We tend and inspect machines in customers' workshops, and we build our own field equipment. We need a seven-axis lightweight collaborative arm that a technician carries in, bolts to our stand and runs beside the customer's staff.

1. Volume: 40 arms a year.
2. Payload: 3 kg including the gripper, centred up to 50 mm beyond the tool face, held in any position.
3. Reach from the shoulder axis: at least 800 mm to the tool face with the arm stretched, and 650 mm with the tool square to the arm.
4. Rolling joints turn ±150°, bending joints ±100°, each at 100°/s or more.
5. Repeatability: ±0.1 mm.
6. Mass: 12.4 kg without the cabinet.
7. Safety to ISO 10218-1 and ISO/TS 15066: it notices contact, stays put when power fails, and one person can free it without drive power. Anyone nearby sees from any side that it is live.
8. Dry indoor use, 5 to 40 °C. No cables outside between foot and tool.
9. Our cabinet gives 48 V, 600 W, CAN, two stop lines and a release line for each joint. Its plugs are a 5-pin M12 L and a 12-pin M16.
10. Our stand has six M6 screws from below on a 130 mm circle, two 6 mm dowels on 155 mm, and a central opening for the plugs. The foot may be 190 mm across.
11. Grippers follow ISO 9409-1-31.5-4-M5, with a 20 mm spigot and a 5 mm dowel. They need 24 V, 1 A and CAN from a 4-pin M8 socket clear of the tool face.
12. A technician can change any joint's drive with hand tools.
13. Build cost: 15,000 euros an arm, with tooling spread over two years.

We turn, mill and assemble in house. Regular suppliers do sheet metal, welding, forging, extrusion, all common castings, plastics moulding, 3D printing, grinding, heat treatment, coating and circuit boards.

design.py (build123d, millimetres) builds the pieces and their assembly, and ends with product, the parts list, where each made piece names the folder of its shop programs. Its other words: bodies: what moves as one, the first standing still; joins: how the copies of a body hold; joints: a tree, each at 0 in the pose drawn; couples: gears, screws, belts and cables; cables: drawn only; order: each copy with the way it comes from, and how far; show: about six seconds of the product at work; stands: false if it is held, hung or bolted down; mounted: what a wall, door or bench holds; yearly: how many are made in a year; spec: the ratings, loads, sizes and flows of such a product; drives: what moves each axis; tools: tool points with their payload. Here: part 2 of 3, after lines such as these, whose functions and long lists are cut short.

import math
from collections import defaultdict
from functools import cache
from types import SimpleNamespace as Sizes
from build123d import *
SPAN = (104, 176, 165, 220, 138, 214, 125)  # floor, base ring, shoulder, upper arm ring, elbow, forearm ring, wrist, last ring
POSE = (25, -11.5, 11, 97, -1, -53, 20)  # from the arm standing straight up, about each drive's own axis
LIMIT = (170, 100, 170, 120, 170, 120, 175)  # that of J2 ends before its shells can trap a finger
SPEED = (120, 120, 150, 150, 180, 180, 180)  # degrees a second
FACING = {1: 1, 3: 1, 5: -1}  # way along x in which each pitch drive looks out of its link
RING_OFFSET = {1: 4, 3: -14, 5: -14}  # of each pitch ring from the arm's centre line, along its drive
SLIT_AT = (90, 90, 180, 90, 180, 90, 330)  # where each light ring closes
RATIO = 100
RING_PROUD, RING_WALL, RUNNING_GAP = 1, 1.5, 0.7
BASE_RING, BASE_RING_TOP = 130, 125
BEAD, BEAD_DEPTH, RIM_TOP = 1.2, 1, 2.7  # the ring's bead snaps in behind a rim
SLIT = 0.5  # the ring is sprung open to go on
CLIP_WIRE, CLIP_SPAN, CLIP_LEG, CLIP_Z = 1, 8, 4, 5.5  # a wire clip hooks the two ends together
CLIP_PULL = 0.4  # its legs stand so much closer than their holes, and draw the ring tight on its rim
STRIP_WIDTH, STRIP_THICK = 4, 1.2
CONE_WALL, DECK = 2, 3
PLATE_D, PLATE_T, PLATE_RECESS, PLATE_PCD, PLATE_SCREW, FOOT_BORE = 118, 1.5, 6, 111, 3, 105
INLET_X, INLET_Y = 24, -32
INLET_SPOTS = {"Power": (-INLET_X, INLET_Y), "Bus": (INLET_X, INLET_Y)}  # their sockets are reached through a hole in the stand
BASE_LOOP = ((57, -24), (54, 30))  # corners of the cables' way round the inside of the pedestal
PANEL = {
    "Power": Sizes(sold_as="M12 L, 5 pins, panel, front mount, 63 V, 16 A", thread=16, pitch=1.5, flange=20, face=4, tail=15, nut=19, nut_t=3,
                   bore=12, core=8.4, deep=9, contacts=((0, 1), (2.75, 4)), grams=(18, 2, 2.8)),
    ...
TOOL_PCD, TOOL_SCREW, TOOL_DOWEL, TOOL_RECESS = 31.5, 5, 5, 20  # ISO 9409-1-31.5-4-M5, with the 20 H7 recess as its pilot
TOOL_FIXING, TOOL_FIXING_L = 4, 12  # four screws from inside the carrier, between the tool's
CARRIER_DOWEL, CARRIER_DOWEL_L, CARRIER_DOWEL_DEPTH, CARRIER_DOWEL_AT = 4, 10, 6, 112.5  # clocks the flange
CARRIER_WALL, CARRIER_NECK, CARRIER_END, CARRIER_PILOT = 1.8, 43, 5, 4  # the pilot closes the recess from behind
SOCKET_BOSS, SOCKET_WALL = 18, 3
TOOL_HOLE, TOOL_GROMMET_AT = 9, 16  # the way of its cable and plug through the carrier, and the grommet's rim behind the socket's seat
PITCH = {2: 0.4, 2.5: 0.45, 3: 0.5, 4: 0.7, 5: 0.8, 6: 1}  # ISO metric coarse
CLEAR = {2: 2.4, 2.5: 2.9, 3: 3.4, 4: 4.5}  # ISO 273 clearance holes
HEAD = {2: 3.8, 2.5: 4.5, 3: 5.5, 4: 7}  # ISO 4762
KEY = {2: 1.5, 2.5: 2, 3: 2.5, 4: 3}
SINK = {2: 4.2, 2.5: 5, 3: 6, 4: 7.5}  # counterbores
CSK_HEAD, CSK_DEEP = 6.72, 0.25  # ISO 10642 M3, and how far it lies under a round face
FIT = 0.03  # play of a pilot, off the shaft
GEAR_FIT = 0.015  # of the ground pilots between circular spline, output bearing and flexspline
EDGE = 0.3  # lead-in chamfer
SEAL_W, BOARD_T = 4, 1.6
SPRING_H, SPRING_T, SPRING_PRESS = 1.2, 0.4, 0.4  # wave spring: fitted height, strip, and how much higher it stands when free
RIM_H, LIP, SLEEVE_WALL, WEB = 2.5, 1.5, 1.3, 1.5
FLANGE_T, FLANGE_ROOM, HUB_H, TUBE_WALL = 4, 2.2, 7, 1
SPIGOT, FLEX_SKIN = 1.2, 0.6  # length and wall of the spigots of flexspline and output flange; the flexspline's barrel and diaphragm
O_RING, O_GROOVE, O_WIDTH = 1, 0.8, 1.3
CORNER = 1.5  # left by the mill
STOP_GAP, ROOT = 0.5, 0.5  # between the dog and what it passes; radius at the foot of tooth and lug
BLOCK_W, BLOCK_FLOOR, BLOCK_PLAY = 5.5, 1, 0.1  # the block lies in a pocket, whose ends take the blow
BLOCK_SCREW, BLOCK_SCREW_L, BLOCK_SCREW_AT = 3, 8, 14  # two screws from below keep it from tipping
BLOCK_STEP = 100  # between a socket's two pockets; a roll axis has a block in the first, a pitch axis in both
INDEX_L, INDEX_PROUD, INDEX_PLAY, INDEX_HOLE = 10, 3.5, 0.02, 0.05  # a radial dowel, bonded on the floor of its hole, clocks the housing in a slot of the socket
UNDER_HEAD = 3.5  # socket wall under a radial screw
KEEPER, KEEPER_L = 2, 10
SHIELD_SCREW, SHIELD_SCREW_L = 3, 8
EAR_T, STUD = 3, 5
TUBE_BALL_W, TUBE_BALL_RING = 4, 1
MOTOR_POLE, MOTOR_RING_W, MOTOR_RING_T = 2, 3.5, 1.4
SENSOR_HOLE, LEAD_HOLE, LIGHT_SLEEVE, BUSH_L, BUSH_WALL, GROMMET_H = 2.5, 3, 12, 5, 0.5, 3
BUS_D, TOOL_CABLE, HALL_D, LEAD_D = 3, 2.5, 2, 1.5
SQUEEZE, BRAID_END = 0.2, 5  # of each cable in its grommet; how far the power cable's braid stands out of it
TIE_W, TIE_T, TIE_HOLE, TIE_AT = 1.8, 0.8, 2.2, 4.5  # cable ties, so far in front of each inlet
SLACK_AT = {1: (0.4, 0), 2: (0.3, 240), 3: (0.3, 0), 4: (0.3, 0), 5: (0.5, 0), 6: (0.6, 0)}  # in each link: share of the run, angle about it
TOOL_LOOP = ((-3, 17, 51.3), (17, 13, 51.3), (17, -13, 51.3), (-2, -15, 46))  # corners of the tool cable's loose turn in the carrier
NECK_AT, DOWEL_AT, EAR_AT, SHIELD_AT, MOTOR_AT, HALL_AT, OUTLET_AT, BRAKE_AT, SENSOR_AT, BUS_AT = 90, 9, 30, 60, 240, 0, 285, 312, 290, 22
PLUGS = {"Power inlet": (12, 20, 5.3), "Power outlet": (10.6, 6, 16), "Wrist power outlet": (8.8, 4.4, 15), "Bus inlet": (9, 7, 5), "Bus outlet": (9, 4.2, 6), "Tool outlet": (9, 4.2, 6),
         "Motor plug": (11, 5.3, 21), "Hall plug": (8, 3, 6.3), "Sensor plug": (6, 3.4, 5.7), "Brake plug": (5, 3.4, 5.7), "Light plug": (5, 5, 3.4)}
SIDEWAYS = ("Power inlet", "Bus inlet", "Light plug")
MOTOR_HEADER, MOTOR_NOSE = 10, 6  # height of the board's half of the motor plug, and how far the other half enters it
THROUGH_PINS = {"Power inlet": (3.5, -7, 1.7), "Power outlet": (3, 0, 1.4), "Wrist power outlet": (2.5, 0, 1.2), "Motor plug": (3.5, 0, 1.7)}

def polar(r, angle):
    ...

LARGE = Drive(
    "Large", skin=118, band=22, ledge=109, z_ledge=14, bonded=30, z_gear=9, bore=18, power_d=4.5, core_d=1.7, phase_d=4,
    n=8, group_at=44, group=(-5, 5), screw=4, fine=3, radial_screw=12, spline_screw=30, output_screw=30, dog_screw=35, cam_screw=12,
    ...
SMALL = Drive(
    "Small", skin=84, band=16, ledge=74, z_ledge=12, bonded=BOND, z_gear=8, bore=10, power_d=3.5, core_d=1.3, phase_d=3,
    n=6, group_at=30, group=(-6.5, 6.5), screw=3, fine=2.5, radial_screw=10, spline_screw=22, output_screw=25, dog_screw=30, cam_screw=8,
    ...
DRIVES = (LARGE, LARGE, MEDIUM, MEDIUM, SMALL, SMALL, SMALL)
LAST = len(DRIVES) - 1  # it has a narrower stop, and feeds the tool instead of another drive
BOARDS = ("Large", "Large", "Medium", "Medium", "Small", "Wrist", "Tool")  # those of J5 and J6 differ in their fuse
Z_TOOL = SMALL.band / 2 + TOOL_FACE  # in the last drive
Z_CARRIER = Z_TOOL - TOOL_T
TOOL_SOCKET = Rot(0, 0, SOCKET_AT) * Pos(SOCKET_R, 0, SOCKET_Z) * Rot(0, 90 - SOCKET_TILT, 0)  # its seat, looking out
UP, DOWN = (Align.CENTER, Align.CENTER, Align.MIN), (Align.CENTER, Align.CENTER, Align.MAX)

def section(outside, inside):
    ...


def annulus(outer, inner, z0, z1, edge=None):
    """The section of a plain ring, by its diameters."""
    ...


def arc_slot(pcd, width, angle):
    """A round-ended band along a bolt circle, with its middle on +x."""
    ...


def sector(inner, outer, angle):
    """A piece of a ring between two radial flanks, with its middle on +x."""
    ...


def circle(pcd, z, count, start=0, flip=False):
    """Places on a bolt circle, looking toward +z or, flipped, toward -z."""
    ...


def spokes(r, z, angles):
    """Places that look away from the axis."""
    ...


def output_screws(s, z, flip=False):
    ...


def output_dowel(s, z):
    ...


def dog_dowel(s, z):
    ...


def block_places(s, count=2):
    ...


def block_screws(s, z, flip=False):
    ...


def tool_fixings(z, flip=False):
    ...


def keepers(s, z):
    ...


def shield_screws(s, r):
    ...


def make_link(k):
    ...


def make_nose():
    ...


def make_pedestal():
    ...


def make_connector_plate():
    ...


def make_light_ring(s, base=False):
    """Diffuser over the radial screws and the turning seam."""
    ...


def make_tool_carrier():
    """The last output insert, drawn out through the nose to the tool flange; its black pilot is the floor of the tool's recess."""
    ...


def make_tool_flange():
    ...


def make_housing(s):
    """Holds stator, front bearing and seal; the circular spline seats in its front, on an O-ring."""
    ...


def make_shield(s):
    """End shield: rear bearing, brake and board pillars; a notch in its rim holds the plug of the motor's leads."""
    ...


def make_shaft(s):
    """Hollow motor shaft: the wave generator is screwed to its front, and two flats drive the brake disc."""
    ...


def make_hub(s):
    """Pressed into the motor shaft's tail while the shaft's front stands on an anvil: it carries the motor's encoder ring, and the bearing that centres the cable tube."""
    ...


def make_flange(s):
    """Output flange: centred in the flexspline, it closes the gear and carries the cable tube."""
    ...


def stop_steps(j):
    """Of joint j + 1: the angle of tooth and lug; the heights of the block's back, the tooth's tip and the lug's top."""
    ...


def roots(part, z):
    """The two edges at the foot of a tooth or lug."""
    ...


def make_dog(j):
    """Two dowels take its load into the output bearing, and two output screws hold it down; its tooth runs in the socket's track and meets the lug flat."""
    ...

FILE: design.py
def make_block(j):
    """Sunk in the socket, where the dog's tooth passes over it as far as the lug. It can be changed after a crash."""
    s, (angle, back, _, top) = DRIVES[j], stop_steps(j)
    with BuildPart() as block:
        with BuildSketch(Plane.XY.offset(BLOCK_FLOOR)):
            add(arc_slot(s.block_pcd, BLOCK_W, s.block_arc))
            with Locations(*block_screws(s, 0)):
                Circle(BLOCK_SCREW / 2, mode=Mode.SUBTRACT)
        extrude(amount=back - BLOCK_FLOOR)
        with BuildSketch(Plane.XY.offset(back)):
            add(sector((s.block_pcd - BLOCK_W) / 2, (s.block_pcd + BLOCK_W) / 2, angle))
        extrude(amount=top - back)
        fillet(roots(block, back), ROOT)
    return block.part


def tube_section(s):
    outside = [(s.journal / 2, s.z_tube, EDGE), (s.journal / 2, s.z_journal), (s.tube / 2, s.z_journal), (s.tube / 2, s.z_hub - 4, EDGE)]
    return outside, [(s.bore / 2, s.z_tube, EDGE), (s.bore / 2, s.z_hub - 4)]


def make_tube(s):
    """Shields the cables from the motor shaft and brings the output's angle back to the board."""
    with BuildPart() as tube:
        revolve(section(*tube_section(s)), Axis.Z)
    return tube.part


def tie_holes(s):
    return [(x + side * (d + TIE_T) / 2, y) for x, y, d in s.ties.values() for side in (-1, 1)]


def back_plugs(j):
    """The last board has the tool's outlet in place of the bus outlet, and none for power."""
    s = DRIVES[j]
    if j < LAST:
        return s.back_plugs
    return {"Tool outlet" if name == "Bus outlet" else name: place for name, place in s.back_plugs.items() if name != s.outlet}


def make_board(j):
    """Of joint j + 1. The underside, z = 0, is the back; the encoder readers are on top."""
    s = DRIVES[j]
    with BuildPart() as board:
        with BuildSketch():
            Circle(s.board / 2)
            Circle(s.bore / 2, mode=Mode.SUBTRACT)
            with PolarLocations(s.rear_pcd / 2, 3, NECK_AT):
                Circle(s.fine / 2 + 0.1, mode=Mode.SUBTRACT)
            for name, (x, y, turn) in {**back_plugs(j), **s.front_plugs}.items():
                if name in THROUGH_PINS:
                    pitch, offset, hole = THROUGH_PINS[name]
                    with Locations(Pos(x, y) * Rot(0, 0, turn) * Pos(0, offset)), GridLocations(pitch, 0, 3, 1):
                        Circle(hole / 2, mode=Mode.SUBTRACT)
            with Locations(*tie_holes(s)):
                Circle(TIE_HOLE / 2, mode=Mode.SUBTRACT)
        extrude(amount=BOARD_T)
    return board.part


# ---------------------------------------------------------------- bought units
def make_circular_spline(s):
    with BuildPart() as spline:
        revolve(annulus(s.stator, s.teeth_d + 0.6, s.z_gear, s.z_inner, EDGE), Axis.Z)
        with Locations(*circle(s.spline_pcd, s.z_gear, s.n, s.spline_at)):
            Cylinder(CLEAR[s.screw] / 2, s.spline_w, align=UP, mode=Mode.SUBTRACT)
    return spline.part


def make_flexspline(s):
    """Hat type: toothed barrel, diaphragm and outer flange, with a spigot for the output bearing and a recess for the output flange."""
    r, under, spigot, rim = s.teeth_d / 2, s.z_diaphragm - FLEX_SKIN, (s.race - GEAR_FIT) / 2, (s.gear - FIT) / 2
    with BuildPart() as flex:
        revolve(section([(r, s.z_gear + 0.5), (r, under), (spigot - SPIGOT, under), (spigot - SPIGOT, s.z_flex - SPIGOT), (spigot, s.z_flex - SPIGOT, 0.2),
                         (spigot, s.z_flex), (rim, s.z_flex), (rim, s.z_flange)],
                        [(r - FLEX_SKIN, s.z_gear + 0.5), (r - FLEX_SKIN, s.z_diaphragm), (s.race / 2, s.z_diaphragm), (s.race / 2, s.z_flange)]), Axis.Z)
        revolve(annulus(s.o_ring + 2 * O_WIDTH, s.o_ring, s.z_flange - O_GROOVE, s.z_flange), Axis.Z, mode=Mode.SUBTRACT)
        for places, d in ((output_screws(s, s.z_flex), CLEAR[s.screw]), (keepers(s, s.z_flex), CLEAR[KEEPER]), (output_dowel(s, s.z_flex), s.pin + 0.2)):
            with Locations(*places):
                Cylinder(d / 2, s.flex_t, align=UP, mode=Mode.SUBTRACT)
    return flex.part


def make_wave_generator(s):
    r, bore = s.teeth_d / 2 - 0.8, s.tube / 2 + 0.5
    with BuildPart() as cam:
        revolve(section([(r, s.z_gear + 0.8, EDGE), (r, s.z_inner, EDGE)], [(s.shaft_end / 2, s.z_gear + 0.8), (s.shaft_end / 2, s.z_cam), (bore, s.z_cam), (bore, s.z_inner)]), Axis.Z)
        with Locations(*circle(s.cam_pcd, s.z_inner, 4)):
            Cylinder(CLEAR[s.fine] / 2, s.spline_w, align=DOWN, mode=Mode.SUBTRACT)
    return cam.part


def make_torque_sensor(s):
    """Ring-shaped gauge and amplifier board on the flexspline's diaphragm."""
    with BuildPart() as sensor:
        revolve(annulus(s.race - 2 * SPIGOT - 1, s.teeth_d + 1, s.z_diaphragm, s.z_diaphragm + 0.6), Axis.Z)
        with Locations(*circle(2 * s.sensor_r, s.z_diaphragm, 4)):
            Box(2.6, 5, 1.5, align=UP)
    return sensor.part


def raceway(s, r):
    """The inner ring's V, from a face at radius r."""
    middle, tip = (s.z_outer + s.z_inner + s.roller_w) / 2, s.race / 2 - s.roller / math.sqrt(2)
    return [(r, middle - (r - tip)), (tip, middle), (r, middle + (r - tip))]


def make_roller_inner(s):
    """Its lip centres it on the circular spline. The screws' heads sit above the raceway."""
    top, r, bore, lip = s.z_inner + s.roller_w, s.race / 2 - 0.15, s.teeth_d / 2 + 0.7, (s.stator + GEAR_FIT) / 2
    with BuildPart() as ring:
        revolve(section([(r, s.z_inner - RIM_H, EDGE), *raceway(s, r), (r, top, EDGE)],
                        [(lip, s.z_inner - RIM_H, EDGE), (lip, s.z_inner), (bore, s.z_inner, EDGE), (bore, top, EDGE)]), Axis.Z)
        with Locations(*circle(s.spline_pcd, s.z_gear + s.spline_grip, s.n, s.spline_at)):
            Cylinder(CLEAR[s.screw] / 2, s.roller_w, align=DOWN, mode=Mode.SUBTRACT)
            Cylinder(SINK[s.screw] / 2, s.roller_w, align=UP, mode=Mode.SUBTRACT)
    return ring.part


def make_roller_outer(s):
    """It takes in the rollers."""
    r, bore = (s.gear - FIT) / 2, s.race / 2
    rollers = [(x + FIT, z) for x, z in raceway(s, bore - FIT)]
    with BuildPart() as ring:
        revolve(section([(r, s.z_outer, EDGE), (r, s.z_flex, EDGE)], [(bore, s.z_outer, EDGE), *rollers, (bore, s.z_flex, EDGE)]), Axis.Z)
        dowels = output_dowel(s, s.z_flex) + dog_dowel(s, s.z_flex)
        for places, d, depth in ((output_screws(s, s.z_flex), CLEAR[s.screw], s.roller_w), (keepers(s, s.z_flex), KEEPER, 8), (dowels, s.pin, s.roller_w)):
            with Locations(*places):
                Cylinder(d / 2, depth, align=DOWN, mode=Mode.SUBTRACT)
    return ring.part


def make_stator(s):
    with BuildPart() as stack:
        revolve(annulus(s.stator, s.stator_bore, s.z_stack - s.stack, s.z_stack), Axis.Z)
        with Locations(*circle(s.stator_bore, s.z_stack, 18)):  # slot mouths
            Box(2.4, 1.2, s.stack, align=DOWN, mode=Mode.SUBTRACT)
    return stack.part


def make_windings(s):
    outer, inner = s.stator - 2 * s.stator_rim, s.stator_bore + 2.6
    with BuildPart() as windings:
        for z in (s.z_stack, s.z_stack - s.stack - s.overhang):
            revolve(annulus(outer, inner, z, z + s.overhang, 0.8), Axis.Z)
    return windings.part


def make_magnets(s):
    outer = s.stator_bore - 1.2
    with BuildPart() as rotor:
        revolve(annulus(outer, s.rotor_bore, s.z_stack - s.stack - 2, s.z_stack + 2), Axis.Z)
        with Locations(*circle(outer, s.z_stack + 2, 20)):  # between the magnets
            Box((outer - s.rotor_bore) / 2, 0.5, s.stack + 4, align=DOWN, mode=Mode.SUBTRACT)
    return rotor.part


def ball_ring(bore, d, width, thick, outer):
    """One ring of a thin ball bearing; the outer one takes in balls and seals."""
    r, land, middle = bore / 2 + thick, d / 2 - thick, width / 2
    groove = [(r, middle - 0.9), (r - 0.5, middle - 0.4), (r - 0.5, middle + 0.4), (r, middle + 0.9)]
    with BuildPart() as ring:
        if outer:
            balls = [(x + 0.03, z) for x, z in [(r, 0.3), *groove, (r, width - 0.3)]]
            revolve(section([(d / 2, 0, 0.2), (d / 2, width, 0.2)], [(land, 0), (land, 0.3), *balls, (land, width - 0.3), (land, width)]), Axis.Z)
        else:
            revolve(section([(r, 0), *groove, (r, width)], [(bore / 2, 0, 0.2), (bore / 2, width, 0.2)]), Axis.Z)
    return ring.part


def make_ball_ring(s, outer):
    return ball_ring(s.shaft, s.ball_d, s.ball_w, 1.3, outer)


def make_tube_ball_ring(s, outer):
    return ball_ring(s.tube, s.tube_ball, TUBE_BALL_W, TUBE_BALL_RING, outer)


def make_wave_spring(s):
    """Drawn free. Its preload is more than the wave generator's thrust at rated torque."""
    wave = (SPRING_H + SPRING_PRESS - SPRING_T) / 2
    turns = [math.radians(45 * k / s.waves) for k in range(8 * s.waves)]
    rims = [Edge.make_spline([(r * math.cos(a), r * math.sin(a), wave + wave * math.cos(s.waves * a)) for a in turns], periodic=True) for r in (s.ball_d / 2 - 1.5, s.ball_d / 2 - 0.2)]
    with BuildPart() as spring:
        extrude(Face.make_surface_from_curves(*rims), amount=SPRING_T, dir=(0, 0, 1))
    return spring.part


def make_seal(shaft, outer):
    """Its lip points to the grease, toward +z."""
    r, lip = outer / 2, shaft / 2
    with BuildPart() as seal:
        revolve(section([(r, 0, EDGE), (r, SEAL_W), (r - 1, SEAL_W), (r - 1, 1.2), (lip + 1.4, 1.2), (lip + 1.2, SEAL_W - 0.5)],
                        [(lip + 0.6, 0), (lip, SEAL_W - 1.4), (lip, SEAL_W - 1), (lip + 0.3, SEAL_W - 0.5)]), Axis.Z)
    return seal.part


def make_brake(s):
    """Friction plate with three ears, armature and coil body; the disc turns in the slot."""
    z = s.z_brake
    with BuildPart() as brake:
        revolve(annulus(s.brake_d, s.shaft + 1, z - s.brake_l, z), Axis.Z)
        revolve(annulus(s.brake_d - 3, s.shaft, z - 4.1, z - 1.5), Axis.Z, mode=Mode.SUBTRACT)
        with BuildSketch(Plane.XY.offset(z)):
            with PolarLocations(s.rear_pcd / 2, 3, EAR_AT):
                Circle(s.fine + 0.2)
                Rectangle((s.rear_pcd - s.brake_d) / 2 + 0.8, 2 * s.fine + 0.4, align=(Align.MAX, Align.CENTER))
                Circle(CLEAR[s.fine] / 2, mode=Mode.SUBTRACT)
        extrude(amount=-EAR_T)
        with Locations(*circle(s.brake_d - 1, z, 1, OUTLET_AT)):  # outlet of the coil's lead
            Box((s.rear_pcd - s.brake_d) / 2 + 2, 3, 4, align=(Align.MIN, Align.CENTER, Align.MAX))
    return brake.part


def make_brake_disc(s):
    with BuildPart() as disc:
        with BuildSketch(Plane.XY.offset(s.z_brake - 4)):
            Circle(s.shaft_end / 2 + 0.02)
            Rectangle(s.shaft - 0.96, s.brake_d, mode=Mode.INTERSECT)
        bore = extrude(amount=2.5, mode=Mode.PRIVATE)
        with Locations((0, 0, s.z_brake - 4)):
            Cylinder(s.brake_d / 2 - 2, 2.5, align=UP)
        add(bore, mode=Mode.SUBTRACT)
    return disc.part


def make_output_ring(s):
    """Steel hub with a master and a nonius track, 3.6 apart, on its face; it stops on the end of the tube."""
    r, seat = s.nonius / 2, (s.journal + FIT) / 2
    with BuildPart() as ring:
        revolve(section([(r, s.z_track), (r, s.z_track + 1.6), (seat + 0.8, s.z_track + 1.6), (seat + 0.8, s.z_rear)],
                        [(s.bore / 2 + 0.2, s.z_track), (s.bore / 2 + 0.2, s.z_tube), (seat, s.z_tube), (seat, s.z_rear)]), Axis.Z)
    return ring.part


def make_motor_ring(s):
    with BuildPart() as ring:
        revolve(annulus(s.motor_ring, s.motor_ring - 2 * MOTOR_RING_W, s.z_rear - MOTOR_RING_T, s.z_rear), Axis.Z)
    return ring.part


def make_reader(sizes):
    with BuildPart() as reader:
        Box(*sizes, align=UP)
    return reader.part


def make_grommet(j):
    """Grips the cables in the board's hole: their twist ends here, and none reaches the plugs."""
    s = DRIVES[j]
    onward = {"Bus": TOOL_CABLE} if j == LAST else {"Power": s.power_d, "Bus": BUS_D}
    with BuildPart() as grommet:
        with Locations((0, 0, s.z_back)):
            Cylinder(s.bore / 2, BOARD_T + 0.6, align=UP)
            Cylinder(s.bore / 2 + 1.2, GROMMET_H, align=DOWN)
        for lane, d in {**onward, "Sensor": LEAD_D}.items():
            with Locations((*s.lanes[lane], s.z_board)):
                Hole((d - SQUEEZE) / 2)
    return grommet.part


def make_carrier_grommet():
    """Grips the tool's cable in the carrier's wall, so that no twist reaches the socket. z = 0 is the face of its rim."""
    bore = (TOOL_CABLE - SQUEEZE) / 2
    with BuildPart() as grommet:
        revolve(section([(TOOL_HOLE / 2 + 1, -2), (TOOL_HOLE / 2 + 1, 0), (TOOL_HOLE / 2, 0), (TOOL_HOLE / 2, GROMMET_H, EDGE)], [(bore, -2), (bore, GROMMET_H)]), Axis.Z)
    return grommet.part


def make_cable_bush(s):
    """Lines the mouth of the output's hub, where the cables turn freely. It is slit, and goes round them once their plugs are through."""
    r = s.bore / 2
    with BuildPart() as bush:
        revolve(section([(r, s.z_hub - BUSH_L, EDGE), (r, s.z_hub), (r + 1.5, s.z_hub), (r + 1.5, s.z_hub + 1, EDGE)],
                        [(r - BUSH_WALL, s.z_hub - BUSH_L), (r - BUSH_WALL, s.z_hub + 1, 0.6)]), Axis.Z)
        Box(2 * s.bore, SLIT, 3 * s.z_hub, align=(Align.MAX, Align.CENTER, Align.CENTER), mode=Mode.SUBTRACT)
    return bush.part


def make_lead_sleeve(bore, length):
    with BuildPart() as sleeve:
        revolve(annulus(LEAD_HOLE, bore, 0, length), Axis.Z)
    return sleeve.part


def make_tie(lane, d):
    """Round a cable and through two holes of the board, whose back is z = 0."""
    top = PLUGS[f"{lane} inlet"][2] / 2 + d / 2
    with BuildPart() as tie:
        with BuildSketch(Plane.XZ), Locations((0, (BOARD_T - top) / 2)):
            RectangleRounded(d + 2 * TIE_T, BOARD_T + top + 2 * TIE_T, TIE_T)
            Rectangle(d, BOARD_T + top, mode=Mode.SUBTRACT)
        extrude(amount=TIE_W / 2, both=True)
        with Locations((0, 0, -top)):  # its head
            Box(3, 3, 2.4, align=DOWN)
    return tie.part


def make_ring_clip():
    """Drawn free; the light ring's outside is x = 0."""
    x, y = CLIP_WIRE / 2, (CLIP_SPAN - CLIP_PULL) / 2
    with BuildPart() as clip:
        with BuildLine():
            FilletPolyline((x - CLIP_LEG, -y), (x, -y), (x, y), (x - CLIP_LEG, y), radius=0.7 * CLIP_WIRE)
        with BuildSketch(Plane.YZ.offset(x - CLIP_LEG)), Locations((-y, 0)):
            Circle(CLIP_WIRE / 2)
        sweep()
    return clip.part


def make_wire_seal():
    """Keeps the grease in where the torque sensor's lead leaves; drawn free."""
    with BuildPart() as seal:
        revolve(annulus(SENSOR_HOLE + 0.2, LEAD_D, FLANGE_ROOM - FLANGE_T, 0), Axis.Z)
    return seal.part


def make_light_strip(s):
    with BuildPart() as strip:
        revolve(annulus(s.ledge + 2 * STRIP_THICK, s.ledge, s.z_ledge - EDGE - STRIP_WIDTH, s.z_ledge - EDGE), Axis.Z, 358)
    return strip.part


def plug_pins(name):
    pitch, offset, hole = THROUGH_PINS[name]
    with BuildPart() as pins, Locations((0, offset)), GridLocations(pitch, 0, 3, 1):
        Cylinder(hole / 2 - 0.125, BOARD_T + 0.6, align=DOWN)
    return pins.part


def make_plug(name):
    """A keyed board connector with its plug in; inlets and the light's plug open toward +y, the others upward."""
    width, depth, height = PLUGS[name]
    with BuildPart() as plug:
        Box(width, depth, height, align=UP)
        sideways = name in SIDEWAYS
        with Locations((0, depth / 2, height) if sideways else (0, 0, height)):
            with GridLocations(width, 0, 2, 1):  # the plug is narrower than its header
                Box(1.2, depth if sideways else 2 * depth, 2 * height if sideways else 0.8 * height, mode=Mode.SUBTRACT)
        with Locations((width / 6, -depth / 2, height)):  # key
            Box(1, 1.2, height, mode=Mode.SUBTRACT)
        if name in THROUGH_PINS:
            add(plug_pins(name))
    return plug.part


def make_motor_plug(on_board):
    """One half stands on the board, the other in the end shield; they mate as the board goes on its pillars."""
    width, depth, height = PLUGS["Motor plug"]
    wall = 0.8 if on_board else 0.9
    with BuildPart() as half:
        with BuildSketch(Plane.XY.offset(MOTOR_HEADER)):
            RectangleRounded(width, depth, CORNER + 0.1)
        extrude(amount=-MOTOR_HEADER if on_board else height - MOTOR_HEADER)
        with BuildSketch(Plane.XY.offset(MOTOR_HEADER)) as nose:
            Rectangle(width - 2 * wall, depth - 2 * wall)
            chamfer(nose.vertices().group_by(Axis.X)[0], 1)  # key
        extrude(amount=-MOTOR_NOSE, mode=Mode.SUBTRACT if on_board else Mode.ADD)
        if on_board:
            add(plug_pins("Motor plug"))
    return half.part


def make_connector_shell(name):
    c = PANEL[name]
    with BuildPart() as shell:
        revolve(section([(c.thread / 2, -c.tail, 0.5), (c.thread / 2, 0), (c.flange / 2, 0), (c.flange / 2, c.face, EDGE)], [(c.bore / 2, -c.tail), (c.bore / 2, c.face)]), Axis.Z)
        with Locations(*circle(c.flange - 2, 0, 2)):  # flats for a spanner
            Box(1, c.flange, c.face, align=(Align.MIN, Align.CENTER, Align.MIN), mode=Mode.SUBTRACT)
    return shell.part


def make_connector_insert(name):
    c = PANEL[name]
    with BuildPart() as insert:
        with Locations((0, 0, -c.tail)):
            Cylinder((c.bore + FIT) / 2, c.tail + c.face - c.deep, align=UP)
            Cylinder(c.core / 2, c.tail + c.face - 0.5, align=UP)
        for r, count in c.contacts:
            with Locations(*circle(2 * r, c.face, count, 45)):
                Cylinder(0.6, c.deep, align=DOWN, mode=Mode.SUBTRACT)
        with Locations((0, c.core / 2, c.face)):  # key
            Box(0.9, 1.2, c.deep, align=DOWN, mode=Mode.SUBTRACT)
    return insert.part


def make_connector_nut(name):
    c = PANEL[name]
    with BuildPart() as nut:
        with BuildSketch():
            RegularPolygon(c.nut / 2, 6, major_radius=False)
            Circle(c.thread / 2, mode=Mode.SUBTRACT)
        extrude(amount=c.nut_t)
    return nut.part


def make_pillar(s):
    with BuildPart() as pillar:
        with BuildSketch():
            RegularPolygon(s.fine / 2 + 1.25, 6, major_radius=False, rotation=30)
        extrude(amount=s.pillar)
        Cylinder(s.fine / 2, STUD, align=DOWN)
        with Locations((0, 0, s.pillar)):
            Cylinder(s.fine / 2, 6, align=DOWN, mode=Mode.SUBTRACT)
    return pillar.part


@cache
def make_screw(size, length):
    """ISO 4762"""
    with BuildPart() as screw:
        revolve(section([(size / 2, -length, size / 10), (size / 2, 0), (HEAD[size] / 2, 0), (HEAD[size] / 2, size, size / 10)], [(0, -length), (0, size)]), Axis.Z)
        with BuildSketch(Plane.XY.offset(size)):
            RegularPolygon(KEY[size] / 2, 6, major_radius=False)
        extrude(amount=-0.55 * size, mode=Mode.SUBTRACT)
    return screw.part


def make_shield_screw():
    """ISO 10642"""
    r = SHIELD_SCREW / 2
    with BuildPart() as screw:
        revolve(section([(r, -SHIELD_SCREW_L, EDGE), (r, r - CSK_HEAD / 2), (CSK_HEAD / 2, 0)], [(0, -SHIELD_SCREW_L), (0, 0)]), Axis.Z)
        with BuildSketch():
            RegularPolygon(1, 6, major_radius=False)
        extrude(amount=-1.3, mode=Mode.SUBTRACT)
    return screw.part


def make_dowel(size, length):
    """ISO 8734"""
    with BuildPart() as pin:
        Cylinder(size / 2, length, align=UP)
        chamfer(pin.edges().filter_by(GeomType.CIRCLE), size / 10)
    return pin.part


def make_o_ring(bore):
    with BuildPart() as ring:
        Torus((bore + O_RING) / 2, O_RING / 2)
    return ring.part


# ---------------------------------------------------------------- where everything stands
def frames():
    """For each joint the frame of its drive and of its output; for each link the frame of its shell."""
    fixed, turned, shells, arm = [], [], {}, Location()
    for j, s in enumerate(DRIVES):
        arm *= Pos(0, 0, SPAN[j])
        if j % 2:
            side = FACING[j]
            shells[j] = arm * Rot(0, 0, 90 - 90 * side)
            fixed.append(shells[j] * Pos(RING_OFFSET[j] - s.band / 2, 0, 0) * Rot(0, 90, 0) * Rot(0, 0, -90))
            arm *= Rot(side * POSE[j], 0, 0)
            shells[j + 1] = arm * Rot(180, 0, 0) * Rot(0, 0, 90 + 90 * side)
        else:
            fixed.append(arm * Pos(0, 0, -s.band / 2) * Rot(0, 0, -90 * FACING.get(j - 1, 0)))
            arm *= Rot(0, 0, POSE[j])
        turned.append(fixed[j] * Rot(0, 0, POSE[j]))
    return fixed, turned, shells


FIXED, TURNED, SHELLS = frames()
# Each output is clocked in its link so that the dog stands opposite its stop blocks when the arm is straight.
OUTPUTS = [t * Rot(0, 0, s.block_at + j % 2 * BLOCK_STEP / 2 - 180) for j, (s, t) in enumerate(zip(DRIVES, TURNED))]
LINKS = ["base", *[f"link {k}" for k in range(1, 7)], "tool"]
places, bodies, pieces = defaultdict(list), {name: [] for name in LINKS}, {}
joins, joints, couples, drives, cables, order = [], [], [], [], [], []


def spot(frame, x=0, y=0, z=0):
    return (frame * Pos(x, y, z)).position


def way(frame, sign=1):
    return [round(v, 6) for v in (spot(frame, z=sign) - spot(frame))]


def put(name, kind, body, *where):
    """Lists a piece and places copies of it on a body; gives their names."""
    pieces[name], first = kind, len(places[name])
    places[name] += where
    names = [f"{name}-{first + k + 1}" for k in range(len(where))]
    bodies.setdefault(body, []).extend(names)
    return names


def made(name, material, finish, **more):
    return name, {"folder": name.lower().replace(" ", "_"), "material": material, "finish": finish, **more}


def bought(name, sold_as, material, finish, grams, **more):
    return name, {"bought": sold_as, "material": material, "finish": finish, "grams": grams, **more}


def screw(size, length):
    return f"Screw M{size}x{length}", {"bought": f"ISO4762 M{size}x{length}"}


def dowel(size, length):
    return bought(f"Dowel {size}x{length}", f"hardened dowel pin {size} m6 x {length}, steel, ISO 8734", "hardened steel, 60 HRC", "ground steel", round(size ** 2 * length / 162, 1))


def thread(size, start, end, male=False, pitch=None):
    return {"male": male, "d": size, "pitch": pitch or PITCH[size], "from": list(start), "to": list(end)}


def step(names, frame, sign=1, travel=110):
    return {"put": names, "from": way(frame, sign), "travel": travel}


def radial_steps(kind, body, frame, where):
    return [step(put(*kind, body, frame * place), frame * place, travel=13) for place in where]


ALU, ANODISED = "aluminium 6061-T6", "satin aluminium"


def own_name(j):
    """The last drive has its own stop and grommet."""
    return "Tool" if j == LAST else DRIVES[j].name


def build_drive(j):
    """The drive of joint j + 1, put together on the bench."""
    s, f, t, g = DRIVES[j], FIXED[j], OUTPUTS[j], DRIVES[j].grams
    low, high, fast, size = LINKS[j], LINKS[j + 1], f"J{j + 1} rotor", s.name
    gear = f"strain wave reducer, hat component set {s.size}, {RATIO} to 1, {s.rated} N m, hollow, with torque gauges"
    roller = f"crossed roller bearing for strain wave size {s.size}, {s.gear} x {s.roller_w}, piloted, bolted, sealed"
    motor = f"frameless torque motor {s.stator} x {s.stack}, bore {s.rotor_bore}, {s.motor_nm} N m, 48 V {s.amps} A, with Hall sensors and thermistor"
    ball = f"ball bearing {s.ball_name}-2RS, {s.shaft} x {s.ball_d} x {s.ball_w}"
    tube_ball = f"ball bearing {s.tube_ball_name}-ZZ, {s.tube} x {s.tube_ball} x {TUBE_BALL_W}"
    brake = f"spring-applied hollow brake {s.brake_nm} N m, 48 V 5 W, bore {s.shaft}, {s.brake_d} x {s.brake_l}"

    housing = put(*made(f"{size} housing", ALU, ANODISED), low, f)
    shield = put(*made(f"{size} end shield", ALU, ANODISED), low, f)
    shaft = put(*made(f"{size} motor shaft", "alloy steel 42CrMo4", "bright steel"), fast, f)
    stator = put(*bought(f"{size} stator", motor, "laminated silicon steel", "steel", g["stack"]), low, f)
    windings = put(*bought(f"{size} windings", motor, "copper, potted", "copper", g["windings"]), low, f)
    magnets = put(*bought(f"{size} rotor", motor, "steel ring with neodymium magnets", "nickel", g["rotor"]), fast, f)
    seats = f * Pos(0, 0, s.z_wall), f * Pos(0, 0, s.z_shield - s.ball_w)
    outers = put(*bought(f"{size} ball bearing outer ring", ball, "bearing steel", "ground steel", 1.2 * g["ball"]), low, *seats)
    inners = put(*bought(f"{size} ball bearing inner ring", ball, "bearing steel", "ground steel", 0.8 * g["ball"]), fast, *seats)
    spring = put(*bought(f"{size} wave spring", f"wave spring washer for bearing {s.ball_name}, {s.preload} N", "spring steel", "bright steel", 0.5, flexible=True),
                 low, f * Pos(0, 0, s.z_shield - s.ball_w - SPRING_H))
    shaft_seal = put(*bought(f"{size} shaft seal", f"rotary shaft seal {s.shaft} x {s.shaft + 7} x {SEAL_W}, nbr", "rubber", "black rubber", 2.5), low, f * Pos(0, 0, s.z_gear - SEAL_W))
    tube_seal = put(*bought(f"{size} tube seal", f"rotary shaft seal {s.tube} x {s.tube_seal} x {SEAL_W}, nbr", "rubber", "black rubber", 2.5), fast, f * Pos(0, 0, s.z_cam - 5 - SEAL_W))
    coil = put(*bought(f"{size} brake", brake, "mild steel S235", "zinc steel", g["brake"]), low, f)
    disc = put(*bought(f"{size} brake disc", brake, "steel disc with linings", "black linings", g["disc"]), fast, f)
    spline = put(*bought(f"{size} circular spline", gear, "ductile iron", "grey steel", g["spline"]), low, f)
    cam = put(*bought(f"{size} wave generator", gear, "bearing steel", "bright steel", g["cam"]), fast, f)
    flex = put(*bought(f"{size} flexspline", gear, "alloy steel", "bright steel", g["flex"]), high, t)
    gauges = put(*bought(f"{size} torque sensor", gear, "strain gauges on a glass-epoxy board", "green", 2), high, t)
    inner = put(*bought(f"{size} crossed roller inner ring", roller, "bearing steel", "ground steel", g["inner"]), low, f)
    outer = put(*bought(f"{size} crossed roller outer ring", roller, "bearing steel", "ground steel", g["outer"],
                        threads=[thread(KEEPER, spot(p), spot(p, z=-7)) for p in keepers(s, s.z_flex)]), high, t)
    o_ring = put(f"{size} O-ring", {"bought": f"ORING {s.o_ring}x{O_RING}"}, high, t * Pos(0, 0, s.z_flange - O_GROOVE / 2))
    spline_ring = put(f"{size} spline O-ring", {"bought": f"ORING {s.spline_ring}x{O_RING}"}, low, f * Pos(0, 0, s.z_gear - O_GROOVE / 2))
    wire_seal = put(*bought("Wire seal", f"single-wire seal for a {SENSOR_HOLE} hole and a {LEAD_D} lead, nbr", "rubber", "black rubber", 0.02), high, t * Pos(s.sensor_r, 0, s.z_insert))
    flange = put(*made(f"{size} output flange", ALU, ANODISED), high, t)
    tube = put(*made(f"{size} cable tube", ALU, "aluminium"), high, t)
    bush = put(*bought(f"{size} cable bush", f"slit push-in cable bush for a {s.bore} hole, wall {BUSH_WALL}", "PA66", "black plastic", 0.3), high, t)
    hub = put(*made(f"{size} encoder hub", ALU, "aluminium"), fast, f)
    tube_outer = put(*bought(f"{size} tube bearing outer ring", tube_ball, "bearing steel", "ground steel", 0.6 * g["tube_ball"]), fast, f * Pos(0, 0, s.z_rear))
    tube_inner = put(*bought(f"{size} tube bearing inner ring", tube_ball, "bearing steel", "ground steel", 0.4 * g["tube_ball"]), high, f * Pos(0, 0, s.z_rear))
    motor_ring = put(*bought(f"{size} motor encoder ring", f"magnetic encoder ring {s.motor_ring}, axial track, {s.poles} poles of {MOTOR_POLE}, incremental",
                             "steel with magnet rubber", "black", g["motor_ring"]), fast, f)
    output_ring = put(*bought(f"{size} output encoder ring", f"magnetic encoder ring {s.nonius} for {s.chip}, bore {s.tube}, nonius tracks of 32 and 31 pole pairs, poles of {s.nonius_pole}",
                              "steel with magnet rubber", "black", g["ring"]), high, t)
    pillars = put(*bought(f"{size} pillar", f"male-female hexagon standoff M{s.fine} x {s.pillar} + {STUD}, brass", "brass", "brass", round(s.pillar * s.fine / 14, 1),
                          threads=[thread(s.fine, (0, 0, 0), (0, 0, -STUD), male=True), thread(s.fine, (0, 0, s.pillar), (0, 0, s.pillar - 6))]),
                  low, *[f * p for p in circle(s.rear_pcd, s.z_brake, 3, NECK_AT, flip=True)])
    board = put(*made(f"{BOARDS[j]} drive board", "FR4", "green"), low, f * Pos(0, 0, s.z_back))
    reader = put(*bought(f"Output reader {s.chip}", f"{s.chip} nonius encoder chip, DFN16, 5 V, absolute 17 bit", "moulded epoxy", "black plastic", 0.07),
                 low, f * Pos(*s.reader, s.z_board))
    read_head = put(*bought("Motor read head", f"solderable magnetic encoder read head for poles of {MOTOR_POLE}, 5 V, A and B, 256 counts a pole", "moulded epoxy", "black plastic", 0.1),
                    low, f * Pos(*s.read_head, s.z_board))
    grommet = put(*bought(f"{own_name(j)} cable grommet", f"split {'two' if j == LAST else 'three'}-hole cable grommet {s.bore}", "rubber", "black rubber", 0.6), low, f)
    ties = [put(*bought(f"{size} power tie" if lane == "Power" else "Bus tie", f"cable tie {TIE_W} wide", "PA66", "black plastic", 0.1, flexible=True), low, f * Pos(x, y, s.z_back))[0]
            for lane, (x, y, _) in s.ties.items()]
    sleeve = put(*bought(f"{size} lead sleeve", f"silicone cable sleeve {LEAD_HOLE} x {HALL_D}", "silicone", "black rubber", 0.1), low, f * circle(2 * s.lead_r, s.z_brake, 1, HALL_AT)[0])
    x, y, turn = s.front_plugs["Motor plug"]
    lead_plug = put(*bought("Motor lead plug", "keyed cable plug MR30, 3-pole 60 V 15 A, 30 A peak", "PA66 with brass contacts", "yellow plastic", 1.3), low, f * Pos(x, y, s.z_board) * Rot(0, 0, turn))
    back = [put(*plug(name), low, f * Pos(x, y, s.z_back) * Rot(0, 0, turn) * Rot(0, 180, 0))[0] for name, (x, y, turn) in back_plugs(j).items()]
    front = [put(*plug(name), low, f * Pos(x, y, s.z_board) * Rot(0, 0, turn))[0] for name, (x, y, turn) in s.front_plugs.items()]

    joins.extend([*a, *b, how] for a, b, how in (
        (stator, housing, "glue"), (magnets, shaft, "glue"), (outers[:1], housing, "glue"), (inners[:1], shaft, "press"), (inners[1:], shaft, "press"),
        (shaft_seal, housing, "press"), (tube_seal, shaft, "press"), (tube, flange, "glue"), (bush, flange, "press"), (wire_seal, flange, "press"),
        (hub, shaft, "press"), (tube_outer, hub, "glue"), (motor_ring, hub, "glue"), (output_ring, tube, "glue"),
        (grommet, board, "press"), (sleeve, shield, "press"), (lead_plug, shield, "glue"),
        *[([name], board, "solder") for name in back + front + reader + read_head], *[([name], board, "tie") for name in ties]))
    hinge = {"type": "hinge", "on": low, "at": list(spot(f, z=s.band / 2)), "axis": way(f)}
    joints.append({"name": f"J{j + 1}", **hinge, "moves": high, "range": [-LIMIT[j] - POSE[j], LIMIT[j] - POSE[j]]})
    joints.append({"name": fast, **hinge, "moves": fast})
    couples.append({"follows": fast, "drive": f"J{j + 1}", "ratio": -RATIO, "between": cam + flex, "unit": True})
    drives.append({"joint": f"J{j + 1}", "by": stator + magnets, "rated": s.rated, "peak": s.peak, "speed": SPEED[j], "brake": True})

    def screws(length, size, body, frame, where):
        return put(*screw(size, length), body, *[frame * p for p in where])

    order.extend([
        # both bearings are pressed onto the bare shaft by their inner rings, and slide into their seats with it
        {"group": f"J{j + 1} shaft", "steps": [{"put": shaft}, step(magnets, f, -1), step(tube_seal, f, -1), step([outers[0], inners[0]], f), step([outers[1], inners[1]], f, -1)]},
        {"group": f"J{j + 1} output", "steps": [{"put": flange}, step(tube, f, -1), step(wire_seal, f)]},
        {"group": f"J{j + 1} board", "steps": [{"put": board}, step(back, f, -1), step(front + reader + read_head, f)]},
        {"group": f"J{j + 1} drive", "steps": [
            {"put": housing}, step(stator + windings, f, -1), step([f"@J{j + 1} shaft"], f, -1), step(shaft_seal, f),
            step(spring, f, -1), step(shield, f, -1), step(sleeve, f, -1), step(lead_plug, f, -1),
            *radial_steps(("Shield screw", {"bought": f"ISO10642 M{SHIELD_SCREW}x{SHIELD_SCREW_L}"}), low, f, shield_screws(s, s.pilot / 2 - 0.2 - CSK_DEEP)),
            step(coil + disc, f, -1), step(screws(8, s.fine, low, f, circle(s.rear_pcd, s.z_brake - EAR_T, 3, EAR_AT, flip=True)), f, -1),
            step(hub, f, -1), step(tube_outer + tube_inner, f, -1), step(motor_ring, f, -1),  # while the shaft's front is still free for the anvil
            step(spline_ring, f), step(spline, f), step(inner + outer, f), step(screws(s.spline_screw, s.screw, low, f, circle(s.spline_pcd, s.z_gear + s.spline_grip, s.n, s.spline_at)), f),
            step(cam, f), step(screws(s.cam_screw, s.fine, fast, f, circle(s.cam_pcd, s.z_inner, 4)), f),
            step(flex + gauges, f), step(o_ring, f), step([f"@J{j + 1} output"], f, travel=140),
            step(screws(KEEPER_L, KEEPER, high, t, keepers(s, s.z_insert - KEEPER - 0.2)), f),
            step(output_ring, f, -1), step(pillars, f, -1), step([f"@J{j + 1} board"], f, -1),
            step(screws(6, s.fine, low, f, circle(s.rear_pcd, s.z_back, 3, NECK_AT, flip=True)), f, -1),
            step(bush, f), step(grommet, f, -1)]}])  # round the onward cables, once these are threaded and plugged in
    return housing, outer, ties


def plug(name):
    sold_as = {"Power inlet": "with plug, MR30, 3-pole 60 V 15 A", "Motor plug": "MR30, 3-pole 60 V 15 A, 30 A peak",
               "Power outlet": "with latching crimp plug, pitch 3, 3-pole 60 V 13 A", "Wrist power outlet": "with latching crimp plug, pitch 2.5, 3-pole 60 V 8 A",
               "Bus inlet": "with latching plug, 12-pole in two rows, 60 V 1 A", "Bus outlet": "with latching plug, 12-pole in two rows, 60 V 1 A",
               "Tool outlet": "with latching plug, 5-pole 60 V 2 A", "Hall plug": "with plug, 6-pole", "Sensor plug": "with latching plug, 3-pole",
               "Brake plug": "with latching plug, 2-pole 60 V 1 A", "Light plug": "with latching plug, 2-pole 60 V 1 A"}[name]
    angled = "angled" if name in SIDEWAYS else "upright"
    width, depth, height = PLUGS[name]
    grams = round(width * depth * min(height, MOTOR_HEADER) / 350, 1)
    return bought(name, f"keyed {angled} board connector {sold_as}", "PA66 with brass contacts", "yellow plastic" if "MR30" in sold_as else "white plastic", grams)


def connector(name, body, frame, wall):
    """A panel socket with its nut; gives the steps that fit the two."""
    c = PANEL[name]
    sold_as = f"circular connector {c.sold_as}"
    shell = put(*bought(f"{name} connector", sold_as, "brass, nickel plated", "black nickel", c.grams[0], threads=[thread(c.thread, (0, 0, 0), (0, 0, -c.tail), True, c.pitch)]), body, frame)
    insert = put(*bought(f"{name} connector insert", sold_as, "PA66", "black plastic", c.grams[1]), body, frame)
    nut = put(*bought(f"{name} connector nut", f"panel nut M{c.thread} x {c.pitch}", "brass, nickel plated", "nickel", c.grams[2],
                      threads=[thread(c.thread, (0, 0, 0), (0, 0, c.nut_t), pitch=c.pitch)]), body, frame * Pos(0, 0, -wall - c.nut_t))
    joins.append([*insert, *shell, "press"])
    return [step(shell + insert, frame, travel=30), step(nut, frame, -1, 20)]


def fit_blocks(j, under):
    """The stop blocks of joint j + 1; their screws' heads lie so far under the mouth."""
    s, f, where = DRIVES[j], FIXED[j], block_places(DRIVES[j], 1 + j % 2)
    blocks = put(*made(f"{own_name(j)} stop block", "wear steel 450 HB", "blackened steel"), LINKS[j], *[f * place for place in where])
    screws = put(*screw(BLOCK_SCREW, BLOCK_SCREW_L), LINKS[j], *[f * place * p for place in where for p in block_screws(s, -under, flip=True)])
    return [step(blocks, f, travel=20), step(screws, f, -1, 20)]


def fit_collar(j, holder):
    """The light strip, and the sleeve of its lead, on the socket of joint j + 1."""
    s, f = DRIVES[j], FIXED[j]
    sleeve = put(*bought("Light lead sleeve", f"silicone cable sleeve {LEAD_HOLE} x {LEAD_D}", "silicone", "black rubber", 0.1), LINKS[j], f * Pos(s.notch_r, 0, s.z_gear - 0.5 - LIGHT_SLEEVE))
    strip = put(*bought(f"{s.name} light strip", f"flexible COB LED strip, blue, 48 V 2 W, {STRIP_WIDTH} wide, {round(math.pi * s.ledge)} long, self-adhesive",
                        "silicone on a flexible board", "blue plastic", 2, flexible=True), LINKS[j], f * Rot(0, 0, 1))
    joins.extend([[*sleeve, *holder, "press"], [*strip, *holder, "glue"]])
    return [step(sleeve, f, travel=30), {"put": strip, "in_place": "wound"}]


def fit_tool_end(carrier):
    """Tool flange with its dowel and screws, and the grip of the tool's cable; gives the steps."""
    t, body = OUTPUTS[LAST], LINKS[-1]
    flange = put(*made("Tool flange", "aluminium 7075-T6", "grey aluminium"), body, t * Pos(0, 0, Z_TOOL))
    key = put(*dowel(CARRIER_DOWEL, CARRIER_DOWEL_L), body, t * circle(TOOL_PCD, Z_CARRIER - CARRIER_DOWEL_L / 2, 1, CARRIER_DOWEL_AT)[0])
    screws = put(*screw(TOOL_FIXING, TOOL_FIXING_L), body, *[t * p for p in tool_fixings(Z_CARRIER - CARRIER_END, flip=True)])
    grommet = put(*bought("Carrier grommet", f"split cable grommet {TOOL_HOLE} for a {TOOL_CABLE} cable", "rubber", "black rubber", 0.4), body, t * TOOL_SOCKET * Pos(0, 0, -TOOL_GROMMET_AT))
    joins.extend([[*key, *carrier, "glue"], [*grommet, *carrier, "press"]])
    return [step(key, t, travel=30), step(flange, t, travel=40), step(screws, t, -1, 60), step(grommet, t * TOOL_SOCKET, -1, 10)]

def build_arm():
    """The arm is built up from the pedestal. Each link gets its inserts and is screwed to the drive that turns it;
    the cables that come from below are plugged into that drive and tied, and it goes into its socket."""
    holder = put(*made("Pedestal", ALU, ANODISED), "base", FIXED[0])
    under = Pos(0, 0, PLATE_RECESS - PLATE_T)
    plate = put(*made("Connector plate", "aluminium 5052-H32", "aluminium"), "base", under)
    inlets = [move for name, at in INLET_SPOTS.items() for move in connector(name, "base", under * Pos(*at) * Rot(180, 0, 0), PLATE_T)]
    order.extend([{"group": "connector plate", "steps": [{"put": plate}, *inlets]}, {"put": holder}, *fit_blocks(0, DECK), *fit_collar(0, holder),
                  step(["@connector plate"], under, -1, 30), step(put(*screw(PLATE_SCREW, 6), "base", *[under * p for p in circle(PLATE_PCD, 0, 4, 45, flip=True)]), under, -1, 30)])
    for j, s in enumerate(DRIVES):
        f, t, body, (housing, bearing, ties) = FIXED[j], OUTPUTS[j], LINKS[j + 1], build_drive(j)
        if j < LAST:
            shell = put(*made(f"Link {j + 1}", "aluminium A356", "gloss black paint"), body, SHELLS[j + 1])
            insert = put(*made(f"{s.name} output insert", ALU, ANODISED), body, t)
            socket = put(*made(f"{DRIVES[j + 1].name} drive socket", ALU, ANODISED), body, FIXED[j + 1])
            joins.append([*socket, *shell, "glue"])
            order.append({"group": f"J{j + 2} socket", "steps": [{"put": socket}, *fit_blocks(j + 1, WEB)]})
            first, far_end = [], [step([f"@J{j + 2} socket"], FIXED[j + 1], travel=40), *fit_collar(j + 1, socket)]
        else:
            shell = put(*made("Nose", "PA12", "gloss black paint"), body, t)
            insert = put(*made("Tool carrier", ALU, "black aluminium"), body, t)
            first, far_end = connector("Tool", body, t * TOOL_SOCKET, SOCKET_WALL), fit_tool_end(insert)
        dog = put(*made(f"{own_name(j)} stop dog", "wear steel 450 HB", "blackened steel"), body, t)
        pins = put(*dowel(s.pin, s.dowel), body, t * output_dowel(s, s.z_dog)[0]) + put(*dowel(s.pin, s.dog_dowel), body, t * dog_dowel(s, s.z_dog)[0])  # pressed flush with the dog
        index = put(*dowel(s.index, INDEX_L), LINKS[j], spoke := f * spokes(s.pilot / 2 + INDEX_PROUD - INDEX_L, s.z_radial, [NECK_AT])[0])
        joins.extend([[*insert, *shell, "glue"], *[[pin, *bearing, "press"] for pin in pins], [*index, *housing, "glue"]])
        on_dog = output_screws(s, s.z_outer - s.dog_ear, flip=True)
        order.append({"group": body, "steps": [
            {"put": shell}, *first, step(insert, f, -1, 70), *far_end, step([f"@J{j + 1} drive"], f, -1, 60), step(dog, f, -1), step(pins, f, -1),
            step(put(*screw(s.screw, s.dog_screw), body, t * on_dog[0], t * on_dog[-1]), f, -1),
            step(put(*screw(s.screw, s.output_screw), body, *[t * p for p in output_screws(s, s.z_outer, flip=True)[1:-1]]), f, -1),
            step(index, spoke, travel=INDEX_L)]})
        order.append({"group": f"J{j + 1} plugged in", "steps": [{"put": [f"@{body}"]}, {"put": ties, "in_place": "tied"}]})
        slit = f * Rot(0, 0, SLIT_AT[j])
        ring = put(*made(f"{s.name if j else 'Base'} light ring", "PC", "#5b9bff plastic", flexible=True), LINKS[j], slit)
        clip = put(*bought("Ring clip", f"spring wire clip, wire {CLIP_WIRE}, {CLIP_SPAN} wide", "stainless spring steel 301", "bright steel", 0.1, flexible=True),
                   LINKS[j], slit * Pos(s.skin / 2 + RING_PROUD if j else BASE_RING / 2, 0, CLIP_Z))
        joins.extend([[*ring, *holder, "snap"], [*clip, *ring, "clamp"]])
        order.extend([step([f"@J{j + 1} plugged in"], f, travel=160), *radial_steps(screw(s.screw, s.radial_screw), LINKS[j], f, spokes(s.pilot / 2 + UNDER_HEAD, s.z_radial, s.radials)),
                      {**step(ring, f, travel=RIM_TOP + 2), "in_place": "opened"}, step(clip, slit * Rot(0, 90, 0), travel=CLIP_LEG + 1)])
        holder = socket


def lay(d, finish, corners):
    """A cable along straights between corners (body, point), which it rounds with bends of over three diameters."""
    points = [p for _, p in corners]
    ways = [(b - a).normalized() for a, b in zip(points, points[1:])]
    through = [(corners[0][0], points[0], ways[0])]
    for (body, corner), a, b in zip(corners[1:], ways, ways[1:]):
        half, r = math.radians(a.get_angle(b)) / 2, 3.07 * d
        arc = [(corner + (b - a).normalized() * (r / math.cos(half) - r) if half > 1e-3 else corner, (a + b).normalized())]
        if half > 0.1:
            arc = [(corner - a * (r * math.tan(half)), a), *arc, (corner + b * (r * math.tan(half)), b)]
        through += [(body, p, w) for p, w in arc if (p - through[-1][1]).length > 0.5]
    if (points[-1] - through[-1][1]).length < 0.5:
        through.pop()
    through.append((corners[-1][0], points[-1], ways[-1]))
    cables.append({"d": d, "finish": finish, "through": [[body, [round(v, 3) for v in p], [round(v, 4) for v in w]] for body, p, w in through]})


def inlet(j, lane, run):
    """The last corner before a board's inlet, and the inlet's mouth."""
    s, (_, depth, height) = DRIVES[j], PLUGS[f"{lane} inlet"]
    x, y, _ = s.back_plugs[f"{lane} inlet"]
    return [(LINKS[j], spot(FIXED[j], x, y + depth / 2 + more, s.z_back - height / 2)) for more in (run, 0)]


def over_board(j, start, height, lane, d):
    """From a place on the board's back, in a fixed loop to over a hole of the grommet."""
    s, f = DRIVES[j], FIXED[j]
    top = s.z_back - height - 3.07 * d
    return [(LINKS[j], spot(f, *at, z)) for at, z in ((start[:2], s.z_back - height), (start[:2], top), (lane, top))]


def through_bore(j, lane):
    s = DRIVES[j]
    return [(LINKS[j], spot(FIXED[j], *s.lanes[lane], s.z_tail)), (LINKS[j + 1], spot(TURNED[j], *s.lanes[lane], s.z_hub - 10))]


def from_plug(j, name, lane, d):
    return over_board(j, back_plugs(j)[name], PLUGS[name][2], DRIVES[j].lanes[lane], d) + through_bore(j, lane)


def wire_outlet(j):
    """The three power cores run loose from their plug into the braid, which the grommet grips; gives the braid's first corners."""
    s, f = DRIVES[j], FIXED[j]
    (x, y, _), (u, v), pitch, z = s.back_plugs[s.outlet], s.lanes["Power"], THROUGH_PINS[s.outlet][0], s.z_back - GROMMET_H - BRAID_END
    for pin, angle in ((-1, 210), (0, 90), (1, 330)):
        a, b = polar(0.6 * s.core_d, angle)
        lay(s.core_d, "orange plastic", [*over_board(j, (x + pin * pitch, y), PLUGS[s.outlet][2], (u + a, v + b), s.core_d), (LINKS[j], spot(f, u + a, v + b, z))])
    return [(LINKS[j], spot(f, u, v, z)), *through_bore(j, "Power")]


def slack(k, start, end, side):
    """One loose turn in link k. It shares the joint's twist, and pays out when the next drive is drawn from its socket, so that the plugs can be reached."""
    (share, angle), d = SLACK_AT[k], DRIVES[k - 1].power_d
    along, across, middle = (end - start).normalized(), SHELLS[k].y_axis.direction * side, start + (end - start) * share
    out = (across - along * across.dot(along)).normalized().rotate(Axis((0, 0, 0), along), side * angle)
    return [(LINKS[k], middle + (along * u + out * v) * (3.2 * d) + along.cross(out) * (side * i * d / 2)) for i, (u, v) in enumerate(((1, 0), (1, 2), (-1, 2), (-1, 0)))]


def wire_link(j):
    """Power and bus from the board of joint j + 1 to the next board."""
    s, t = DRIVES[j], TURNED[j]
    for lane, d, finish, side, rise in (("Power", s.power_d, "orange plastic", 1, 14), ("Bus", BUS_D, "green plastic", -1, 14 if j else 24)):
        first = wire_outlet(j) if lane == "Power" else from_plug(j, "Bus outlet", lane, d)
        start, end = spot(t, *s.lanes[lane], s.z_hub + (5 * s.power_d + 4 if j % 2 else rise)), inlet(j + 1, lane, TIE_AT + 3.1 * d if j % 2 else 24)
        lay(d, finish, [*first, (LINKS[j + 1], start), *slack(j + 1, start, end[0][1], side), *end])


def wire_tool():
    """The socket's cable lies in a loose turn in the carrier, between the grommet there and that of the last board."""
    t, tail = OUTPUTS[LAST], PANEL["Tool"].tail
    corners = [spot(TURNED[LAST], *SMALL.lanes["Bus"], TOOL_LOOP[0][2]), *[spot(t, *corner) for corner in TOOL_LOOP], *[spot(t * TOOL_SOCKET, z=-z) for z in (tail + 15, tail)]]
    lay(TOOL_CABLE, "green plastic", from_plug(LAST, "Tool outlet", "Bus", TOOL_CABLE) + [(LINKS[-1], corner) for corner in corners])


def wire_arm():
    for lane, d, finish, side in (("Power", LARGE.power_d, "orange plastic", -1), ("Bus", BUS_D, "green plastic", 1)):
        # long enough to be plugged with the connector plate off
        end = inlet(0, lane, 28)
        corners = [(INLET_X, INLET_Y, PLATE_RECESS - PLATE_T + PANEL[lane].tail), *[(x, y, end[0][1].Z) for x, y in ((INLET_X, INLET_Y), *BASE_LOOP)]]
        lay(d, finish, [*[("base", Vector(side * x, y, z)) for x, y, z in corners], *end])
    for j in range(LAST):
        wire_link(j)
    wire_tool()
    for j, s in enumerate(DRIVES):
        f, t, low, high = FIXED[j], OUTPUTS[j], LINKS[j], LINKS[j + 1]
        over = s.z_hub + 1.5 + 3.07 * LEAD_D
        lay(LEAD_D, "grey plastic", from_plug(j, "Sensor plug", "Sensor", LEAD_D) +
            [(high, spot(TURNED[j], *s.lanes["Sensor"], over)), (high, spot(t, s.sensor_r, 0, over)), (high, spot(t, s.sensor_r, 0, s.z_diaphragm + 1.5))])
        for name, d, finish in (("Motor plug", s.phase_d, "red plastic"), ("Hall plug", HALL_D, "white plastic")):
            lay(d, finish, [(low, spot(f, *s.front_plugs[name][:2], z)) for z in (s.z_shield + 1, s.z_board + PLUGS[name][2])])
        x, y, _ = s.front_plugs["Brake plug"]
        outlet = f * Rot(0, 0, OUTLET_AT)
        lay(LEAD_D, "black plastic", [(low, spot(outlet, s.rear_pcd / 2, 1.5, s.z_brake - 2)), (low, spot(f, x, y, s.z_brake - 2)), (low, spot(f, x, y, s.z_board + PLUGS["Brake plug"][2]))])
        mouth, level, past = s.back_plugs["Light plug"][0] + PLUGS["Light plug"][1] / 2, s.z_back - PLUGS["Light plug"][2] / 2, s.board / 2 + 3
        corners = (s.notch_r, s.z_ledge - 2), (s.notch_r, s.z_gear - LIGHT_SLEEVE - 3), (past, s.z_end - 2), (past, level), (mouth, level)
        lay(LEAD_D, "blue plastic", [(low, spot(f, r, 0, z)) for r, z in corners])


build_arm()
wire_arm()


def copies(name, shape):
    return [place * shape for place in places[name]]


if __name__ == "__main__":
    assembly = Compound(children=[
        *copies("Pedestal", make_pedestal()),  # Pedestal
        *copies("Link 1", make_link(1)),  # Link 1
        *copies("Base light ring", make_light_ring(LARGE, base=True)),  # Base light ring
        *copies("Link 2", make_link(2)),  # Link 2
        *copies("Link 3", make_link(3)),  # Link 3
        *copies("Link 4", make_link(4)),  # Link 4
        *copies("Link 5", make_link(5)),  # Link 5
        *copies("Link 6", make_link(6)),  # Link 6
        *copies("Nose", make_nose()),  # Nose
        *copies("Tool carrier", make_tool_carrier()),  # Tool carrier
        *copies("Tool flange", make_tool_flange()),  # Tool flange
        *copies("Connector plate", make_connector_plate()),  # Connector plate
        *copies("Large light strip", make_light_strip(LARGE)),  # Large light strip
        *copies("Large housing", make_housing(LARGE)),  # Large housing
        *copies("Large end shield", make_shield(LARGE)),  # Large end shield
        *copies("Large motor shaft", make_shaft(LARGE)),  # Large motor shaft
        *copies("Large stator", make_stator(LARGE)),  # Large stator
        *copies("Large windings", make_windings(LARGE)),  # Large windings
        *copies("Large rotor", make_magnets(LARGE)),  # Large rotor
        *copies("Large ball bearing outer ring", make_ball_ring(LARGE, outer=True)),  # Large ball bearing outer ring
        *copies("Large ball bearing inner ring", make_ball_ring(LARGE, outer=False)),  # Large ball bearing inner ring
        *copies("Large wave spring", make_wave_spring(LARGE)),  # Large wave spring
        *copies("Large shaft seal", make_seal(LARGE.shaft_end, LARGE.shaft + 7)),  # Large shaft seal
        *copies("Large tube seal", make_seal(LARGE.tube, LARGE.tube_seal)),  # Large tube seal
        *copies("Large brake", make_brake(LARGE)),  # Large brake
        *copies("Large brake disc", make_brake_disc(LARGE)),  # Large brake disc
        *copies("Large circular spline", make_circular_spline(LARGE)),  # Large circular spline
        *copies("Large wave generator", make_wave_generator(LARGE)),  # Large wave generator
        *copies("Large flexspline", make_flexspline(LARGE)),  # Large flexspline
        *copies("Large torque sensor", make_torque_sensor(LARGE)),  # Large torque sensor
        *copies("Large crossed roller inner ring", make_roller_inner(LARGE)),  # Large crossed roller inner ring
        *copies("Large crossed roller outer ring", make_roller_outer(LARGE)),  # Large crossed roller outer ring
        *copies("Large O-ring", make_o_ring(LARGE.o_ring)),  # Large O-ring
        *copies("Large spline O-ring", make_o_ring(LARGE.spline_ring)),  # Large spline O-ring
        *copies("Large output flange", make_flange(LARGE)),  # Large output flange
        *copies("Large cable tube", make_tube(LARGE)),  # Large cable tube
        *copies("Large cable grommet", make_grommet(0)),  # Large cable grommet
        *copies("Large stop dog", make_dog(0)),  # Large stop dog
        *copies("Large stop block", make_block(0)),  # Large stop block
        *copies("Large encoder hub", make_hub(LARGE)),  # Large encoder hub
        *copies("Large tube bearing outer ring", make_tube_ball_ring(LARGE, outer=True)),  # Large tube bearing outer ring
        *copies("Large tube bearing inner ring", make_tube_ball_ring(LARGE, outer=False)),  # Large tube bearing inner ring
        *copies("Large power tie", make_tie("Power", LARGE.inlet_d)),  # Large power tie
